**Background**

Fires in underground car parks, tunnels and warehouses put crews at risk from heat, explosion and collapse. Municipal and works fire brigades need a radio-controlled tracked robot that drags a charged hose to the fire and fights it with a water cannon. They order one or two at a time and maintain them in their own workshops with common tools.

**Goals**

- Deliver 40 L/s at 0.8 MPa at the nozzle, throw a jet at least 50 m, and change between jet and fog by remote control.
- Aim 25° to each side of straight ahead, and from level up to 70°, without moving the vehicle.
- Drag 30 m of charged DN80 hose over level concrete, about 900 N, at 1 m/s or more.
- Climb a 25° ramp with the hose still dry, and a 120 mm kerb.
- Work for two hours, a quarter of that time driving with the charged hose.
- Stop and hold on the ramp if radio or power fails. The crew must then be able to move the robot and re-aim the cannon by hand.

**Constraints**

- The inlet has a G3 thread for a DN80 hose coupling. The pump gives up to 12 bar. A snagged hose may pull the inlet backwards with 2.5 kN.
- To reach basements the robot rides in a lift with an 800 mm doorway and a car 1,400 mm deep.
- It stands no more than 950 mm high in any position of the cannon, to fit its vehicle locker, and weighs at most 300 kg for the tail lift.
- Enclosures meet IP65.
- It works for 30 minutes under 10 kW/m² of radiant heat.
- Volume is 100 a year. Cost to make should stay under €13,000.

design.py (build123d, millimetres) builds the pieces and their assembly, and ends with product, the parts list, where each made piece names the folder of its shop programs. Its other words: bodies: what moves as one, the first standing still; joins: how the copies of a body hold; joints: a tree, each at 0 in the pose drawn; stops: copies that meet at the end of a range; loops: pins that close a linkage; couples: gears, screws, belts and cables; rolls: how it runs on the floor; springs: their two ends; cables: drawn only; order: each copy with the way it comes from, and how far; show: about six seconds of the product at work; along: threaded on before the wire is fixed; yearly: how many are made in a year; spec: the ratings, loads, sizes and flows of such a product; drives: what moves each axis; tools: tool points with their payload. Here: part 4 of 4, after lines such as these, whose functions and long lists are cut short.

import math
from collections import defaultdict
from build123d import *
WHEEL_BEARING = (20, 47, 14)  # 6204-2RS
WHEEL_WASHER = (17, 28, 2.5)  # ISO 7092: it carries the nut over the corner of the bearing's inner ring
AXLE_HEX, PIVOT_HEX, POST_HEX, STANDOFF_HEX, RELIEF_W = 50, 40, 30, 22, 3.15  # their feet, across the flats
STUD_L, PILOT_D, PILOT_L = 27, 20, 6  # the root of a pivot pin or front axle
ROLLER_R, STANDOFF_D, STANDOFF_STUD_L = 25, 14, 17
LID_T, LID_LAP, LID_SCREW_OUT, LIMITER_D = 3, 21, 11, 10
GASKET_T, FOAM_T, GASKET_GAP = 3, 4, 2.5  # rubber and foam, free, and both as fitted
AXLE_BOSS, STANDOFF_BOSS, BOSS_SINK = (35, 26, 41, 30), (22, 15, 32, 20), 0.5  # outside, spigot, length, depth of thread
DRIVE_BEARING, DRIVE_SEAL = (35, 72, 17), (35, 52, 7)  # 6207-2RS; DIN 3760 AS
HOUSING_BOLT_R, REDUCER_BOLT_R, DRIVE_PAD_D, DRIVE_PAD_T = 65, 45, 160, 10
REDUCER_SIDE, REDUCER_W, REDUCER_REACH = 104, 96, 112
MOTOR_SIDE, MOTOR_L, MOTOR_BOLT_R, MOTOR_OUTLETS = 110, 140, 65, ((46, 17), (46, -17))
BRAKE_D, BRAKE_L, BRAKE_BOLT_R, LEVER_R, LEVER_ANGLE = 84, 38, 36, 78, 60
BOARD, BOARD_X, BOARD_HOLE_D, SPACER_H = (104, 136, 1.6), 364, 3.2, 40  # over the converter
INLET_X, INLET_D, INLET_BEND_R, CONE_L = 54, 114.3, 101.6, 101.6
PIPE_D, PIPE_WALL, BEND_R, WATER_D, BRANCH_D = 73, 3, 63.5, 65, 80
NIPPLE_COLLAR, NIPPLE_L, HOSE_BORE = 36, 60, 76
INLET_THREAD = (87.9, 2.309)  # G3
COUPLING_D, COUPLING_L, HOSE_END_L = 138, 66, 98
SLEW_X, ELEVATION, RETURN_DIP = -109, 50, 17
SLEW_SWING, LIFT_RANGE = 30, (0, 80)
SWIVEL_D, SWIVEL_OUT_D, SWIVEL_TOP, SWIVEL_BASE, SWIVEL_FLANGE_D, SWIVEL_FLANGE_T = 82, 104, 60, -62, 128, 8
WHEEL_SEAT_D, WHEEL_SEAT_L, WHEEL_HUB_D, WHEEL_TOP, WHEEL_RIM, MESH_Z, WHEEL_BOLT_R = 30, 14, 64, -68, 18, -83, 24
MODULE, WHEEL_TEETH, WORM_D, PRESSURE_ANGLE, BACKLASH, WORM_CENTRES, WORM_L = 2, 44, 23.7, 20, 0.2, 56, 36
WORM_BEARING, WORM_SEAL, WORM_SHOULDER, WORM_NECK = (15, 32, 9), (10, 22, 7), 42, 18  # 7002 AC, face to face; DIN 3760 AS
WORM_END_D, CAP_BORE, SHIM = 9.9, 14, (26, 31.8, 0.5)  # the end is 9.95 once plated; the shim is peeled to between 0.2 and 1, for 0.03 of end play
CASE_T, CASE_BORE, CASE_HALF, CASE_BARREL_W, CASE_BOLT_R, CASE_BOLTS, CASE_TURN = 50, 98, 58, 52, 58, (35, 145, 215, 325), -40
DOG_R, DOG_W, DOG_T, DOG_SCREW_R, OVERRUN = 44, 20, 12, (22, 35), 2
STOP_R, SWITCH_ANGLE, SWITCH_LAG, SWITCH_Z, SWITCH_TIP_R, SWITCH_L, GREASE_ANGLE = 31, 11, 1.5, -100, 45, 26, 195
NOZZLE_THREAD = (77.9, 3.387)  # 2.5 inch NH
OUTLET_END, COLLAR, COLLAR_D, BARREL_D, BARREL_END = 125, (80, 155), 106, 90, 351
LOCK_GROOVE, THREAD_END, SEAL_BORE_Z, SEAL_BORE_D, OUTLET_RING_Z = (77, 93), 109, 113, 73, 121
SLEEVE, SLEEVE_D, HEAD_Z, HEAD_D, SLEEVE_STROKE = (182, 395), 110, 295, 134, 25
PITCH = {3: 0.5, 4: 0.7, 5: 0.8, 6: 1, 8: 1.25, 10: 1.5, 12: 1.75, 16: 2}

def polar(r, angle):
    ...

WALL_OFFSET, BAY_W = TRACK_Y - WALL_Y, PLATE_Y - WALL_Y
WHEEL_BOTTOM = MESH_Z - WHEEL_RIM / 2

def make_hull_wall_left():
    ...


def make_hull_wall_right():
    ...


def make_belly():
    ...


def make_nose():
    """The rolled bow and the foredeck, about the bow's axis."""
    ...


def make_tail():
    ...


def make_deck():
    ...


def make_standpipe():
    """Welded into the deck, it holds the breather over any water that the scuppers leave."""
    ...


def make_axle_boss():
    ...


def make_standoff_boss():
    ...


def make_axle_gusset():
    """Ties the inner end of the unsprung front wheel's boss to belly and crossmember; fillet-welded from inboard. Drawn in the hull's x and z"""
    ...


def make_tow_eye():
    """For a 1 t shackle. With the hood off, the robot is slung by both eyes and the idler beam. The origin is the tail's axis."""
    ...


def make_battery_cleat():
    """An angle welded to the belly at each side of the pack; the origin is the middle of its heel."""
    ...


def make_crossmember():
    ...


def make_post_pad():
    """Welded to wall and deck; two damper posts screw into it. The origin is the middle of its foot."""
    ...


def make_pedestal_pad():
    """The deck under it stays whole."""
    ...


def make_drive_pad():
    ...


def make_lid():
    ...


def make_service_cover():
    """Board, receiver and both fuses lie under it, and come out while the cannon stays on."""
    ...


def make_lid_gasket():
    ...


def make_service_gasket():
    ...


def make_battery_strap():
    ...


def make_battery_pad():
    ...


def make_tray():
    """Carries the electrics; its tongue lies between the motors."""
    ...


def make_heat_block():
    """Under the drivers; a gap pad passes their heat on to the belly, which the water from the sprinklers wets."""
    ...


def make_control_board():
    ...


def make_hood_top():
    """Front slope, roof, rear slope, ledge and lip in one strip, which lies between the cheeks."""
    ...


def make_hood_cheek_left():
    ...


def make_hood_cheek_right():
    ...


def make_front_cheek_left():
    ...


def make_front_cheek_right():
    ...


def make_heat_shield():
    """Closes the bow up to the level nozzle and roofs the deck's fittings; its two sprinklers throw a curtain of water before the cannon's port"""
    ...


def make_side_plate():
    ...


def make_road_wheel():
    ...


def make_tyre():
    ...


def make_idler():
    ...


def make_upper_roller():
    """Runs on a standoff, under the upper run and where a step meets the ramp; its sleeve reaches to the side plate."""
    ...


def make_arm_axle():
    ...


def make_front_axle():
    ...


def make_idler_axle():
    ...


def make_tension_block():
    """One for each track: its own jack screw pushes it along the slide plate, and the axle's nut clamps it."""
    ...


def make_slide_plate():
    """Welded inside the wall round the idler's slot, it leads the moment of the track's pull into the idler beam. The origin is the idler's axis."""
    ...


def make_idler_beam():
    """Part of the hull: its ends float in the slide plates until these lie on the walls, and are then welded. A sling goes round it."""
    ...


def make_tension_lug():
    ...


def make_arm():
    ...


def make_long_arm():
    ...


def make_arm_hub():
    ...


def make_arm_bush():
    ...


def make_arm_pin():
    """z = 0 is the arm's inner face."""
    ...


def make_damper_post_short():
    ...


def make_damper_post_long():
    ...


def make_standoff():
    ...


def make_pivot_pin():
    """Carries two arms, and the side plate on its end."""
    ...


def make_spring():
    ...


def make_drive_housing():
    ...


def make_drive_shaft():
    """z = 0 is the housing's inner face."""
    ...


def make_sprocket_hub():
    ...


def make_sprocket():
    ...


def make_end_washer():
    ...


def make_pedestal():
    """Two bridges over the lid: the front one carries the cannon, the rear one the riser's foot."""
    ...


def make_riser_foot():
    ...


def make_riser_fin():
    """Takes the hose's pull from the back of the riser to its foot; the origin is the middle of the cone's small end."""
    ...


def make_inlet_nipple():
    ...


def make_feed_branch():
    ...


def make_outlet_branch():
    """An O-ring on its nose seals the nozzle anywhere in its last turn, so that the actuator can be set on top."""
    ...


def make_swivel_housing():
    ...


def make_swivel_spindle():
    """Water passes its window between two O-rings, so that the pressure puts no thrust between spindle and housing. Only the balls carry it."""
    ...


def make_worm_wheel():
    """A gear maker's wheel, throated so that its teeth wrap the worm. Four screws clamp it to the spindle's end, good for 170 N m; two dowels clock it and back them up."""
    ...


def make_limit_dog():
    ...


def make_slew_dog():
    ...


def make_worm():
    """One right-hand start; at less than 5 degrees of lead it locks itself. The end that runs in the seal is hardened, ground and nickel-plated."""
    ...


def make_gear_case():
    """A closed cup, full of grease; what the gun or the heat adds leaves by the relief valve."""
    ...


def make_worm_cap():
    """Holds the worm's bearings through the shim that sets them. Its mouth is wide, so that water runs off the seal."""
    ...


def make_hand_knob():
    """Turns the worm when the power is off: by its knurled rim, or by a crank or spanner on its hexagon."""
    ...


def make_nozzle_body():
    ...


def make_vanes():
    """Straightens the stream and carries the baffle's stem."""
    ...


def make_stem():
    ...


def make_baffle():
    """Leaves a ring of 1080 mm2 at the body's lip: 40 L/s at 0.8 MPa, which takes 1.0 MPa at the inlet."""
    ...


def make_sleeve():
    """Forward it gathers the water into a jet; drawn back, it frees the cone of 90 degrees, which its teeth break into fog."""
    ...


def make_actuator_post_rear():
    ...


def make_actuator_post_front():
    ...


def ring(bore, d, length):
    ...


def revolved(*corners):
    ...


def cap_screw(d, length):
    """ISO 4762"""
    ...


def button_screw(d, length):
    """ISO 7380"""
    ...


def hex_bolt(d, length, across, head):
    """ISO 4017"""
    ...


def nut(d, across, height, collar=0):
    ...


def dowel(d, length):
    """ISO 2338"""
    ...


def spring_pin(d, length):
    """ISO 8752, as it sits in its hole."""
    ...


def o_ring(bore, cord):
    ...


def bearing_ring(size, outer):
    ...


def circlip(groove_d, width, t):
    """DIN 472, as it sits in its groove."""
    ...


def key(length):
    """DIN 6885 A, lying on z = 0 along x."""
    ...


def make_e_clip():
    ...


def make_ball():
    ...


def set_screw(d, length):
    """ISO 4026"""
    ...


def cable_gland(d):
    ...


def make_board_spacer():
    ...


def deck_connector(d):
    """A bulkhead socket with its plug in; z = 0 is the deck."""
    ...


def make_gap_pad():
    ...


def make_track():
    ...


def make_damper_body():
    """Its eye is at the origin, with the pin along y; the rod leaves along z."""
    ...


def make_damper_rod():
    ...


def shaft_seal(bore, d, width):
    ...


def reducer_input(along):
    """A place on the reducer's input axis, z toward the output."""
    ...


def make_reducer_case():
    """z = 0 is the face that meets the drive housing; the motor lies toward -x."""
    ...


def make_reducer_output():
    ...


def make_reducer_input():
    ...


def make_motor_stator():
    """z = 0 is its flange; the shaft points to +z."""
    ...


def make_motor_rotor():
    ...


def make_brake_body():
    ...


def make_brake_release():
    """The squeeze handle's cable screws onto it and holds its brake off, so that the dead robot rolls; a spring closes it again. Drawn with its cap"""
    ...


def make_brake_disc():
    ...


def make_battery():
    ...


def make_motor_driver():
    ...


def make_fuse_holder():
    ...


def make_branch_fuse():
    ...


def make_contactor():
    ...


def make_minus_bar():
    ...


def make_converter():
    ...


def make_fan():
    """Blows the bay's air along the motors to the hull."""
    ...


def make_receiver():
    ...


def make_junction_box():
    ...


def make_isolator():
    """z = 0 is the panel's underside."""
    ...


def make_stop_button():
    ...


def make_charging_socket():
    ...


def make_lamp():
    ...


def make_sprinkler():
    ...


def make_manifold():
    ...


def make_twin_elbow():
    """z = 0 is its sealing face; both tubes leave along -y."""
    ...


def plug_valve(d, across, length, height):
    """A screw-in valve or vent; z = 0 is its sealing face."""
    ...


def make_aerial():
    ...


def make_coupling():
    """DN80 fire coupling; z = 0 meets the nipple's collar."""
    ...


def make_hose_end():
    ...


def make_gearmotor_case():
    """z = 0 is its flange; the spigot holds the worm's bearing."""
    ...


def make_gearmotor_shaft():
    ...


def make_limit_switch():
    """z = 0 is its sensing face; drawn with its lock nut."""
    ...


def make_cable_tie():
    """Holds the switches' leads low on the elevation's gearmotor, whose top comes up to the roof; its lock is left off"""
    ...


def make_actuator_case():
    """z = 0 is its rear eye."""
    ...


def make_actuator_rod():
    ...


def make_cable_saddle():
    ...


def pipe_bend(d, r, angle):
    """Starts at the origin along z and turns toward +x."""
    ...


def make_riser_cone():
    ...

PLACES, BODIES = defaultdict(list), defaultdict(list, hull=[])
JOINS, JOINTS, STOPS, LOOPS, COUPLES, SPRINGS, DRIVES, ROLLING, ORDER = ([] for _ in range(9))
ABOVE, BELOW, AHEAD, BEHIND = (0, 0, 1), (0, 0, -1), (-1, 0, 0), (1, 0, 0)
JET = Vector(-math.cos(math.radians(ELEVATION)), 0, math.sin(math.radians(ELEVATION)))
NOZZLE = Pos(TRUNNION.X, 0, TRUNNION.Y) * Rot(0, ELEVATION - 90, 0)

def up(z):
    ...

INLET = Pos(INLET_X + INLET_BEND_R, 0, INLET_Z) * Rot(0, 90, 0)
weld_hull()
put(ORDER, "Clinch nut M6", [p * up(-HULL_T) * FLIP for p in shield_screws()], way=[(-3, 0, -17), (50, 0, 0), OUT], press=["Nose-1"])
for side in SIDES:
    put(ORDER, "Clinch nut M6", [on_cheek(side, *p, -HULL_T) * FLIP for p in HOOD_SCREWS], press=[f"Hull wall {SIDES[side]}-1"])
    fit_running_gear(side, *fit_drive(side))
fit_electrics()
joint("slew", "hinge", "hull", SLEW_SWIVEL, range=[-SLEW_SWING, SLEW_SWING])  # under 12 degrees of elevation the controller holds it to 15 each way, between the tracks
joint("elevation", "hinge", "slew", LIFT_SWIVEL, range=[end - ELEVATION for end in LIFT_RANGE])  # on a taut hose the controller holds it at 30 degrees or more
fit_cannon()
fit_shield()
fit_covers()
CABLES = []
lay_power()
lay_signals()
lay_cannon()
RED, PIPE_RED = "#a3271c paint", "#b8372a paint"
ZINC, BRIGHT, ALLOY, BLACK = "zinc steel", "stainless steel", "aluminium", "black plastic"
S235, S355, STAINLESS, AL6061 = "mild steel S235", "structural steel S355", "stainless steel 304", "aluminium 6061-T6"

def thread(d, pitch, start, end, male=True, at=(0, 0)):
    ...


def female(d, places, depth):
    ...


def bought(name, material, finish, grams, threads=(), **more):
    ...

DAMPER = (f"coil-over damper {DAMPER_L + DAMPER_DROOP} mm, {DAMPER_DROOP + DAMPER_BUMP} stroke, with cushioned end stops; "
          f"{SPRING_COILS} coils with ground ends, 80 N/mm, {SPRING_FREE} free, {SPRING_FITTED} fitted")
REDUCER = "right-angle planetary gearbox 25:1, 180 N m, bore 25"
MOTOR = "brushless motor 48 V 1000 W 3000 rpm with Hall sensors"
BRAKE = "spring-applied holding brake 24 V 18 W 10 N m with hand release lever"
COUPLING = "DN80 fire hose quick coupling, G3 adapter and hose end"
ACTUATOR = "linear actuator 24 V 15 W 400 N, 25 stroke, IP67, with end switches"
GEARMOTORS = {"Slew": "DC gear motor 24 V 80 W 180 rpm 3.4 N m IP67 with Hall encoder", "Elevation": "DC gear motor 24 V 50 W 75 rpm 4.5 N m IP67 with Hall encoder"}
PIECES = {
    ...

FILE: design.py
    "Worm wheel": bought(f"throated worm wheel module {MODULE}, {WHEEL_TEETH} teeth, one start, CuSn12, bored and drilled", "phosphor bronze", "bronze", 890,
                         female(6, [Pos(polar(r, CASE_TURN + a)) * up(WHEEL_BOTTOM) for r in DOG_SCREW_R for a in (0, 180)], WHEEL_RIM)),
    "Gland M20": bought("cable gland M20x1.5 IP68", "brass", "nickel", 30, [thread(20, 1.5, 0, -9)]),
    "Aerial connector": bought("coaxial bulkhead connector TNC IP67 with plug", "brass", "nickel", 30, [thread(12, 1.5, 0, -14)]),
    "Hood connector": bought("keyed bulkhead connector 2 poles 4 A IP67 with plug", "brass", "nickel", 45, [thread(16, 1.5, 0, -14)]),
    "Stop connector": bought("keyed bulkhead connector 4 poles 4 A IP67 with plug", "aluminium", "black anodised aluminium", 18, [thread(12, 1.5, 0, -14)]),
    "Brake release": bought("spring-return coupler with Bowden cable and cap, sealed bulkhead M16x1.5, for the squeeze handle's cable", STAINLESS, BRIGHT, 125, [thread(16, 1.5, 0, -14)]),
    "Charge connector": bought("keyed bulkhead connector 2 poles 60 V 25 A IP67 with plug", "brass", "nickel", 70, [thread(20, 1.5, 0, -14)]),
    "Grease nipple": bought("grease nipple M8x1", STAINLESS, BRIGHT, 6, [thread(8, 1, 0, -6)]),
    "Grease relief valve": bought("grease relief valve M8x1 with seal, opens at 0.3 bar", STAINLESS, BRIGHT, 7, [thread(8, 1, 0, -6)]),
    "Wheel washer": bought("small plain washer ISO 7092 17x28x2.5, 200 HV", STAINLESS, BRIGHT, 7.7),
    "Bonded seal": bought("bonded sealing washer 8.7x14x1", STAINLESS, BRIGHT, 0.7),
    "Board spacer": bought(f"hexagon spacer M3x{SPACER_H} male-female", "brass", "nickel", 8, [thread(3, 0.5, 0, -5), thread(3, 0.5, SPACER_H, SPACER_H - 7, False)]),
    "Gap pad": bought("self-adhesive thermal gap pad 2.5 mm", "silicone rubber", "grey rubber", 110),
    "Fan": bought("fan 60x25 24 V 3 W on a foot", "PA6", BLACK, 70),
    "Cable saddle": bought("cable saddle with M5 insert", "PA6", BLACK, 5, [thread(5, 0.8, 0, 10, False)]),
    "Cable tie": bought("coated stainless cable tie 4.6x200", STAINLESS, "black paint", 2, flexible=True),
    "Shaft seal": bought("double-lip shaft seal DIN 3760 AS 35x52x7", "rubber NBR", "black rubber", 14),
    "Worm seal": bought("double-lip shaft seal DIN 3760 AS 10x22x7", "rubber NBR", "black rubber", 3),
    "Worm shim": bought("laminated shim ring 26x31.8, layers of 0.025", STAINLESS, BRIGHT, 1),
    "Spring pin": bought("slotted spring pin ISO 8752 3x20", STAINLESS, BRIGHT, 0.7),
    "Coupling gasket": bought("hose gasket G3", "rubber EPDM", "black rubber", 6),
    "Track": bought("rubber track belt 100x60x44, flame-retardant, steel cords and cores", "rubber", "black rubber", 8500),
    "Damper body": bought(DAMPER, "steel", "black paint", 130),
    "Damper rod": bought(DAMPER, "steel", "chrome", 70),
    "Spring": bought(DAMPER, "spring steel", "yellow paint", 115),
    "Reducer case": bought(REDUCER, "aluminium", ALLOY, 3300, female(8, [reducer_input(REDUCER_REACH) * p for p in PolarLocations(MOTOR_BOLT_R, 4, 45)], 14)
                           + female(8, PolarLocations(REDUCER_BOLT_R, 4, 45), -22)),
    "Reducer output": bought(REDUCER, "steel", "steel", 1300),
    "Reducer input": bought(REDUCER, "steel", "steel", 750),
    "Motor stator": bought(MOTOR, "aluminium", "black paint", 4600, female(5, [up(-MOTOR_L) * p for p in PolarLocations(BRAKE_BOLT_R, 3)], 10)),
    "Motor rotor": bought(MOTOR, "steel", "steel", 1900),
    "Brake body": bought(BRAKE, "steel", ZINC, 1020),
    "Brake disc": bought(BRAKE, "steel", "steel", 90),
    "Battery": bought("lithium battery 48 V 50 Ah with BMS protection, thermistor, handles, and fused charge port behind a blocking diode", "steel", "blue paint", 22000),
    "Motor driver": bought("brushless motor driver 48 V 60 A peak, CAN", "aluminium", "black paint", 650),
    "Fuse holder": bought("fuse holder with 100 A 58 V fuse", "PA6", BLACK, 80),
    "Branch fuse": bought("blade fuse holder with 10 A 58 V fuse", "PA6", BLACK, 20),
    "Contactor": bought("sealed contactor 100 A, coil 24 V 5 W", "PA6", BLACK, 220),
    "Minus bar": bought("busbar block 150 A with four M6 studs", "PA6", BLACK, 90),
    "Converter": bought("DC-DC converter 48 V to 24 V 240 W", "aluminium", ALLOY, 300),
    "Receiver": bought("radio receiver 5 V 1 W, two aerial inputs, fail-safe", "aluminium", "grey paint", 90),
    "Junction box": bought("die-cast junction box IP67 with eight keyed M12 plugs and a trunk plug, 12 A", "aluminium", ALLOY, 420),
    "Isolator": bought("battery isolator switch 48 V 150 A IP67 with panel seal", "PA6", BLACK, 160, [thread(22, 1.5, 0, 16)]),
    "Stop button": bought("latching emergency stop switch 22 mm 24 V 10 A IP67, two break contacts", "PA6", "red plastic", 60, [thread(22, 1.5, 0, -40)]),
    "Charging socket": bought("charging socket 60 V 20 A IP67 with cap", "PA6", "#3a1410 plastic", 30, [thread(20, 1.5, 0, -24)]),
    "Lamp": bought("red LED warning lamp 24 V 3 W IP67", "PC", "#ff2a20 plastic", 130, [thread(20, 1.5, 0, -20)]),
    "Sprinkler": bought("domed spray nozzle M12, 5 L/min", STAINLESS, BRIGHT, 85, [thread(12, 1.75, 0, -20)]),
    "Manifold": bought("quick coupler M10x1 with seal, and its plug-in manifold for four 6 mm tubes", STAINLESS, BRIGHT, 70, [thread(10, 1, 0, -5)]),
    "Twin elbow": bought("swivel elbow fitting M10x1 with seal, for two 6 mm tubes", STAINLESS, BRIGHT, 50, [thread(10, 1, 0, -5)]),
    "Port plug": bought("screw plug M10x1 with seal", STAINLESS, BRIGHT, 8, [thread(10, 1, 0, -5)]),
    "Drain valve": bought("automatic drain valve M10x1 with seal, shuts at 0.5 bar", STAINLESS, BRIGHT, 16, [thread(10, 1, 0, -5)]),
    "Breather": bought("membrane breather M12x1.5 IP68 with seal", STAINLESS, BRIGHT, 16, [thread(12, 1.5, 0, -9)]),
    "Aerial": bought("whip aerial 433 MHz with bulkhead base", "PA6", BLACK, 40, [thread(12, 1.75, 0, -14)]),
    "Coupling": bought(COUPLING, "aluminium", ALLOY, 1300, [thread(*INLET_THREAD, 0, NIPPLE_L - NIPPLE_COLLAR + GASKET_GAP, False)]),
    "Hose end": bought(COUPLING, "aluminium", ALLOY, 1200),
    "Inlet elbow": bought("butt-weld elbow 90 deg DN100 short radius, schedule 10", STAINLESS, PIPE_RED, 1330),
    "Riser cone": bought("butt-weld concentric cone DN100 x DN65, schedule 10", STAINLESS, PIPE_RED, 690),
    "Elbow DN65": bought("butt-weld elbow 90 deg DN65 short radius, schedule 10", STAINLESS, BRIGHT, 520),
    "Return bend DN65": bought("butt-weld return bend 180 deg DN65 short radius, schedule 10", STAINLESS, BRIGHT, 1040),
    **{f"{axis} gearmotor": bought(name, "steel", "black paint", 750) for axis, name in GEARMOTORS.items()},
    **{f"{axis} gearmotor shaft": bought(name, "steel", "steel", 55) for axis, name in GEARMOTORS.items()},
    "Limit switch": bought("inductive proximity sensor M8x1 24 V PNP, flush, 2 mm range, IP67, with lock nut", STAINLESS, BRIGHT, 14, [thread(8, 1, 0, SWIVEL_FLANGE_D / 2 - SWITCH_TIP_R)]),
    "Actuator case": bought(ACTUATOR, "aluminium", "#77777f paint", 480),
    "Actuator rod": bought(ACTUATOR, STAINLESS, BRIGHT, 60),
}
PIECES["Axle boss"]["threads"] = female(16, [up(-BOSS_SINK)], -AXLE_BOSS[3])
PIECES["Standoff boss"]["threads"] = female(10, [up(-BOSS_SINK)], -STANDOFF_BOSS[3])
PIECES["Pivot pin"]["threads"] = [thread(16, PITCH[16], -PILOT_L - RELIEF_W, -STUD_L)]
PIECES["Front axle"]["threads"] = [thread(16, PITCH[16], WALL_OFFSET + PILOT_L + RELIEF_W, WALL_OFFSET + STUD_L)]
PIECES["Standoff"]["threads"] = [thread(10, PITCH[10], -RELIEF_W, -STANDOFF_STUD_L)]
PIECES["Outlet branch"]["threads"] = [thread(*NOZZLE_THREAD, LOCK_GROOVE[1], THREAD_END)]
PIECES["Nozzle body"]["threads"] = [thread(*NOZZLE_THREAD, COLLAR[0], SEAL_BORE_Z - 6, False)]


def placed(piece, shape):
    return [place * shape for place in PLACES[piece]]


if __name__ == "__main__":
    assembly = Compound(children=[
        *placed("Belly", make_belly()),  # Belly
        *placed("Nose", make_nose()),  # Nose
        *placed("Tail", make_tail()),  # Tail
        *placed("Crossmember", make_crossmember()),  # Crossmember
        *placed("Drive pad", make_drive_pad()),  # Drive pad
        *placed("Tension lug", make_tension_lug()),  # Tension lug
        *placed("Hood top", make_hood_top()),  # Hood top
        *placed("Hood cheek left", make_hood_cheek_left()),  # Hood cheek left
        *placed("Hood cheek right", make_hood_cheek_right()),  # Hood cheek right
        *placed("Front cheek left", make_front_cheek_left()),  # Front cheek left
        *placed("Front cheek right", make_front_cheek_right()),  # Front cheek right
        *placed("Heat shield", make_heat_shield()),  # Heat shield
        *placed("Side plate", make_side_plate()),  # Side plate
        *placed("Hull wall left", make_hull_wall_left()),  # Hull wall left
        *placed("Hull wall right", make_hull_wall_right()),  # Hull wall right
        *placed("Deck", make_deck()),  # Deck
        *placed("Pedestal pad", make_pedestal_pad()),  # Pedestal pad
        *placed("Post pad", make_post_pad()),  # Post pad
        *placed("Axle boss", make_axle_boss()),  # Axle boss
        *placed("Axle gusset", make_axle_gusset()),  # Axle gusset
        *placed("Standoff boss", make_standoff_boss()),  # Standoff boss
        *placed("Standpipe", make_standpipe()),  # Standpipe
        *placed("Tow eye", make_tow_eye()),  # Tow eye
        *placed("Battery cleat", make_battery_cleat()),  # Battery cleat
        *placed("Slide plate", make_slide_plate()),  # Slide plate
        *placed("Pedestal", make_pedestal()),  # Pedestal
        *placed("Lid", make_lid()),  # Lid
        *placed("Service cover", make_service_cover()),  # Service cover
        *placed("Battery strap", make_battery_strap()),  # Battery strap
        *placed("Tension block", make_tension_block()),  # Tension block
        *placed("Idler beam", make_idler_beam()),  # Idler beam
        *placed("End washer", make_end_washer()),  # End washer
        *placed("Arm", make_arm()),  # Arm
        *placed("Long arm", make_long_arm()),  # Long arm
        *placed("Arm hub", make_arm_hub()),  # Arm hub
        *placed("Arm axle", make_arm_axle()),  # Arm axle
        *placed("Arm pin", make_arm_pin()),  # Arm pin
        *placed("Limit dog", make_limit_dog()),  # Limit dog
        *placed("Slew dog", make_slew_dog()),  # Slew dog
        *placed("Front axle", make_front_axle()),  # Front axle
        *placed("Idler axle", make_idler_axle()),  # Idler axle
        *placed("Pivot pin", make_pivot_pin()),  # Pivot pin
        *placed("Standoff", make_standoff()),  # Standoff
        *placed("Damper post short", make_damper_post_short()),  # Damper post short
        *placed("Damper post long", make_damper_post_long()),  # Damper post long
        *placed("Sprocket hub", make_sprocket_hub()),  # Sprocket hub
        *placed("Drive shaft", make_drive_shaft()),  # Drive shaft
        *placed("Worm", make_worm()),  # Worm
        *placed("Sprocket", make_sprocket()),  # Sprocket
        *placed("Arm bush", make_arm_bush()),  # Arm bush
        *placed("Worm wheel", make_worm_wheel()),  # Worm wheel
        *placed("Road wheel", make_road_wheel()),  # Road wheel
        *placed("Idler", make_idler()),  # Idler
        *placed("Drive housing", make_drive_housing()),  # Drive housing
        *placed("Tray", make_tray()),  # Tray
        *placed("Gear case", make_gear_case()),  # Gear case
        *placed("Heat block", make_heat_block()),  # Heat block
        *placed("Worm cap", make_worm_cap()),  # Worm cap
        *placed("Hand knob", make_hand_knob()),  # Hand knob
        *placed("Nozzle body", make_nozzle_body()),  # Nozzle body
        *placed("Vanes", make_vanes()),  # Vanes
        *placed("Baffle", make_baffle()),  # Baffle
        *placed("Sleeve", make_sleeve()),  # Sleeve
        *placed("Swivel housing", make_swivel_housing()),  # Swivel housing
        *placed("Swivel spindle", make_swivel_spindle()),  # Swivel spindle
        *placed("Feed branch", make_feed_branch()),  # Feed branch
        *placed("Outlet branch", make_outlet_branch()),  # Outlet branch
        *placed("Riser fin", make_riser_fin()),  # Riser fin
        *placed("Riser foot", make_riser_foot()),  # Riser foot
        *placed("Stem", make_stem()),  # Stem
        *placed("Actuator post rear", make_actuator_post_rear()),  # Actuator post rear
        *placed("Actuator post front", make_actuator_post_front()),  # Actuator post front
        *placed("Inlet nipple", make_inlet_nipple()),  # Inlet nipple
        *placed("Upper roller", make_upper_roller()),  # Upper roller
        *placed("Tyre", make_tyre()),  # Tyre
        *placed("Lid gasket", make_lid_gasket()),  # Lid gasket
        *placed("Service gasket", make_service_gasket()),  # Service gasket
        *placed("Battery pad", make_battery_pad()),  # Battery pad
        *placed("Control board", make_control_board()),  # Control board
        *placed("Lock nut M16", nut(16, 24, 14.8, 4.8)),  # Lock nut M16
        *placed("Cap screw M8x16", cap_screw(8, 16)),  # Cap screw M8x16
        *placed("Cap screw M8x25", cap_screw(8, 25)),  # Cap screw M8x25
        *placed("Cap screw M5x45", cap_screw(5, 45)),  # Cap screw M5x45
        *placed("Cap screw M8x90", cap_screw(8, 90)),  # Cap screw M8x90
        *placed("Bonded seal", ring(8.7, 14, 1)),  # Bonded seal
        *placed("Washer M8", ring(8.4, 16, 1.6)),  # Washer M8
        *placed("Wheel washer", ring(*WHEEL_WASHER)),  # Wheel washer
        *placed("Cap screw M8x20", cap_screw(8, 20)),  # Cap screw M8x20
        *placed("Hex bolt M10x25", hex_bolt(10, 25, 16, 6.4)),  # Hex bolt M10x25
        *placed("Lock nut M10", nut(10, 16, 8.4, 3)),  # Lock nut M10
        *placed("Nut M8", nut(8, 13, 6.8)),  # Nut M8
        *placed("Hex bolt M8x70", hex_bolt(8, 70, 13, 5.3)),  # Hex bolt M8x70
        *placed("Button screw M6x12", button_screw(6, 12)),  # Button screw M6x12
        *placed("Cap screw M4x10", cap_screw(4, 10)),  # Cap screw M4x10
        *placed("Cap screw M3x6", cap_screw(3, 6)),  # Cap screw M3x6
        *placed("Cap screw M3x12", cap_screw(3, 12)),  # Cap screw M3x12
        *placed("Spring pin", spring_pin(3, 20)),  # Spring pin
        *placed("Cap screw M4x14", cap_screw(4, 14)),  # Cap screw M4x14
        *placed("Button screw M6x16", button_screw(6, 16)),  # Button screw M6x16
        *placed("Button screw M6x25", button_screw(6, 25)),  # Button screw M6x25
        *placed("Button screw M5x6", button_screw(5, 6)),  # Button screw M5x6
        *placed("Cap screw M4x16", cap_screw(4, 16)),  # Cap screw M4x16
        *placed("Cap screw M6x60", cap_screw(6, 60)),  # Cap screw M6x60
        *placed("Cap screw M6x65", cap_screw(6, 65)),  # Cap screw M6x65
        *placed("Cap screw M8x30", cap_screw(8, 30)),  # Cap screw M8x30
        *placed("Cap screw M8x45", cap_screw(8, 45)),  # Cap screw M8x45
        *placed("Cap screw M5x6", cap_screw(5, 6)),  # Cap screw M5x6
        *placed("Set screw M6x16", set_screw(6, 16)),  # Set screw M6x16
        *placed("Cap screw M6x55", cap_screw(6, 55)),  # Cap screw M6x55
        *placed("Cap screw M6x40", cap_screw(6, 40)),  # Cap screw M6x40
        *placed("Button screw M5x10", button_screw(5, 10)),  # Button screw M5x10
        *placed("Button screw M8x16", button_screw(8, 16)),  # Button screw M8x16
        *placed("O-ring 103x3", o_ring(103, 3)),  # O-ring 103x3
        *placed("O-ring 78x2", o_ring(78, 2)),  # O-ring 78x2
        *placed("O-ring 94x2", o_ring(94, 2)),  # O-ring 94x2
        *placed("O-ring 69x2", o_ring(69, 2)),  # O-ring 69x2
        *placed("O-ring 28.5x2", o_ring(28.5, 2)),  # O-ring 28.5x2
        *placed("O-ring 24x4.5", o_ring(24, 4.5)),  # O-ring 24x4.5
        *placed("O-ring 31x4.5", o_ring(31, 4.5)),  # O-ring 31x4.5
        *placed("O-ring 77x3", o_ring(77, 3)),  # O-ring 77x3
        *placed("O-ring 84.5x3", o_ring(84.5, 3)),  # O-ring 84.5x3
        *placed("Bearing 6204 inner ring", bearing_ring(WHEEL_BEARING, outer=False)),  # Bearing 6204 inner ring
        *placed("Bearing 6204 outer ring", bearing_ring(WHEEL_BEARING, outer=True)),  # Bearing 6204 outer ring
        *placed("Bearing 7002 inner ring", bearing_ring(WORM_BEARING, outer=False)),  # Bearing 7002 inner ring
        *placed("Bearing 7002 outer ring", bearing_ring(WORM_BEARING, outer=True)),  # Bearing 7002 outer ring
        *placed("Bearing 6207 inner ring", bearing_ring(DRIVE_BEARING, outer=False)),  # Bearing 6207 inner ring
        *placed("Bearing 6207 outer ring", bearing_ring(DRIVE_BEARING, outer=True)),  # Bearing 6207 outer ring
        *placed("Thin nut M12", nut(12, 18, 6)),  # Thin nut M12
        *placed("Thin nut M20", nut(20, 30, 10)),  # Thin nut M20
        *placed("Ball plug", set_screw(12, 10)),  # Ball plug
        *placed("Clinch nut M6", revolved((6, -0.9), (8.7, -0.9), (8.7, 0), (11, 0), (11, 4), (6, 4))),  # Clinch nut M6
        *placed("Sealing screw", button_screw(6, 14)),  # Sealing screw
        *placed("Limiter", ring(6.4, LIMITER_D, GASKET_GAP)),  # Limiter
        *placed("E-clip", make_e_clip()),  # E-clip
        *placed("Ball", make_ball()),  # Ball
        *placed("Circlip 47", circlip(49.5, 4.2, 1.75)),  # Circlip 47
        *placed("Circlip 72", circlip(75, 6, 2.5)),  # Circlip 72
        *placed("Dowel 8x20", dowel(8, 20)),  # Dowel 8x20
        *placed("Key 8x7x28", key(28)),  # Key 8x7x28
        *placed("Key 8x7x63", key(63)),  # Key 8x7x63
        *placed("Panel nut M22", nut(22, 27, 6)),  # Panel nut M22
        *placed("Aerial connector", deck_connector(12)),  # Aerial connector
        *placed("Hood connector", deck_connector(16)),  # Hood connector
        *placed("Stop connector", deck_connector(12)),  # Stop connector
        *placed("Charge connector", deck_connector(20)),  # Charge connector
        *placed("Gland M20", cable_gland(20)),  # Gland M20
        *placed("Board spacer", make_board_spacer()),  # Board spacer
        *placed("Gap pad", make_gap_pad()),  # Gap pad
        *placed("Fan", make_fan()),  # Fan
        *placed("Cable saddle", make_cable_saddle()),  # Cable saddle
        *placed("Cable tie", make_cable_tie()),  # Cable tie
        *placed("Shaft seal", shaft_seal(*DRIVE_SEAL)),  # Shaft seal
        *placed("Worm seal", shaft_seal(*WORM_SEAL)),  # Worm seal
        *placed("Worm shim", ring(*SHIM)),  # Worm shim
        *placed("Grease nipple", plug_valve(8, 10, 6, 9)),  # Grease nipple
        *placed("Grease relief valve", plug_valve(8, 11, 6, 8)),  # Grease relief valve
        *placed("Coupling gasket", ring(HOSE_BORE, 87.6, GASKET_T)),  # Coupling gasket
        *placed("Track", make_track()),  # Track
        *placed("Damper body", make_damper_body()),  # Damper body
        *placed("Damper rod", make_damper_rod()),  # Damper rod
        *placed("Spring", make_spring()),  # Spring
        *placed("Reducer case", make_reducer_case()),  # Reducer case
        *placed("Reducer output", make_reducer_output()),  # Reducer output
        *placed("Reducer input", make_reducer_input()),  # Reducer input
        *placed("Motor stator", make_motor_stator()),  # Motor stator
        *placed("Motor rotor", make_motor_rotor()),  # Motor rotor
        *placed("Brake body", make_brake_body()),  # Brake body
        *placed("Brake disc", make_brake_disc()),  # Brake disc
        *placed("Brake release", make_brake_release()),  # Brake release
        *placed("Battery", make_battery()),  # Battery
        *placed("Motor driver", make_motor_driver()),  # Motor driver
        *placed("Fuse holder", make_fuse_holder()),  # Fuse holder
        *placed("Branch fuse", make_branch_fuse()),  # Branch fuse
        *placed("Contactor", make_contactor()),  # Contactor
        *placed("Minus bar", make_minus_bar()),  # Minus bar
        *placed("Converter", make_converter()),  # Converter
        *placed("Receiver", make_receiver()),  # Receiver
        *placed("Junction box", make_junction_box()),  # Junction box
        *placed("Isolator", make_isolator()),  # Isolator
        *placed("Stop button", make_stop_button()),  # Stop button
        *placed("Charging socket", make_charging_socket()),  # Charging socket
        *placed("Lamp", make_lamp()),  # Lamp
        *placed("Sprinkler", make_sprinkler()),  # Sprinkler
        *placed("Manifold", make_manifold()),  # Manifold
        *placed("Twin elbow", make_twin_elbow()),  # Twin elbow
        *placed("Port plug", plug_valve(10, 14, 5, 6)),  # Port plug
        *placed("Drain valve", plug_valve(10, 14, 5, 14)),  # Drain valve
        *placed("Breather", plug_valve(12, 17, 9, 8)),  # Breather
        *placed("Aerial", make_aerial()),  # Aerial
        *placed("Coupling", make_coupling()),  # Coupling
        *placed("Hose end", make_hose_end()),  # Hose end
        *placed("Inlet elbow", pipe_bend(INLET_D, INLET_BEND_R, 90)),  # Inlet elbow
        *placed("Riser cone", make_riser_cone()),  # Riser cone
        *placed("Elbow DN65", pipe_bend(PIPE_D, BEND_R, 90)),  # Elbow DN65
        *placed("Return bend DN65", pipe_bend(PIPE_D, BEND_R, 180)),  # Return bend DN65
        *placed("Slew gearmotor", make_gearmotor_case()),  # Slew gearmotor
        *placed("Elevation gearmotor", make_gearmotor_case()),  # Elevation gearmotor
        *placed("Slew gearmotor shaft", make_gearmotor_shaft()),  # Slew gearmotor shaft
        *placed("Elevation gearmotor shaft", make_gearmotor_shaft()),  # Elevation gearmotor shaft
        *placed("Limit switch", make_limit_switch()),  # Limit switch
        *placed("Actuator case", make_actuator_case()),  # Actuator case
        *placed("Actuator rod", make_actuator_rod()),  # Actuator rod
    ])

product = {
    "name": "Tracked firefighting robot with water cannon",
    "yearly": 100,
    "pieces": PIECES,
    "bodies": BODIES,
    "joins": JOINS,  # screws in tapped holes get medium threadlocker, which isn't listed
    "joints": JOINTS,
    "stops": STOPS,
    "loops": LOOPS,
    "couples": COUPLES,
    "springs": SPRINGS,
    "drives": DRIVES,
    "rolls": {"along": AHEAD, "wheels": ROLLING},  # the sprockets roll on their tracks, and these on the floor
    "tools": [{"on": "Sleeve-1", "at": (NOZZLE * up(SLEEVE[1])).position, "payload_kg": 2}],  # the water in the cannon; the recoil stands under loads
    "cables": CABLES,
    "order": ORDER,
    "show": [
        {"move": {"roll": 500}, "seconds": 1.4},
        {"light": True, "seconds": 0.3},
        {"move": {"elevation": LIFT_RANGE[0] - ELEVATION}, "seconds": 1},
        {"move": {"elevation": -20}, "seconds": 0.6},
        {"move": {"slew": SLEW_SWING}, "seconds": 0.7},
        {"move": {"slew": -SLEW_SWING, "sleeve": -SLEEVE_STROKE}, "seconds": 1.4},
        {"move": {"slew": 0, "elevation": LIFT_RANGE[1] - ELEVATION, "sleeve": 0}, "seconds": 1.1},
        {"move": {"elevation": 0}, "seconds": 0.6},
    ],
    "spec": {
        "grams": 220000,
        "size": [1200, 700, None],
        "volts": 48,
        "ip": 65,
        "run_hours": 2,
        "mates": [["Inlet nipple-1", "G3"]],
        "loads": [
            {"on": "Nozzle body-1", "newtons": 1600, "way": -JET, "at": (NOZZLE * up(BARREL_END)).position},  # recoil of 40 L/s at 0.8 MPa; level, it takes a grip of 0.65
            {"on": "Inlet nipple-1", "newtons": 2500, "way": BEHIND, "at": (INLET * up(NIPPLE_COLLAR)).position},  # a snagged hose; the tracks pull 1470 N, and the tilt sensor stops them before it rears at 1800 N
            {"in": "Swivel housing-1", "bar": 12},
            {"in": "Nozzle body-1", "bar": 12},
        ],
        "flows": [{"of": "water", "bar": 8, "in": (INLET * up(NIPPLE_COLLAR + COUPLING_L + HOSE_END_L - 5)).position,
                   "out": (NOZZLE * up(SLEEVE[1] - 2)).position, "bore": 4}],  # the narrowest place is the ring of 5.7 mm at the baffle
    },
}
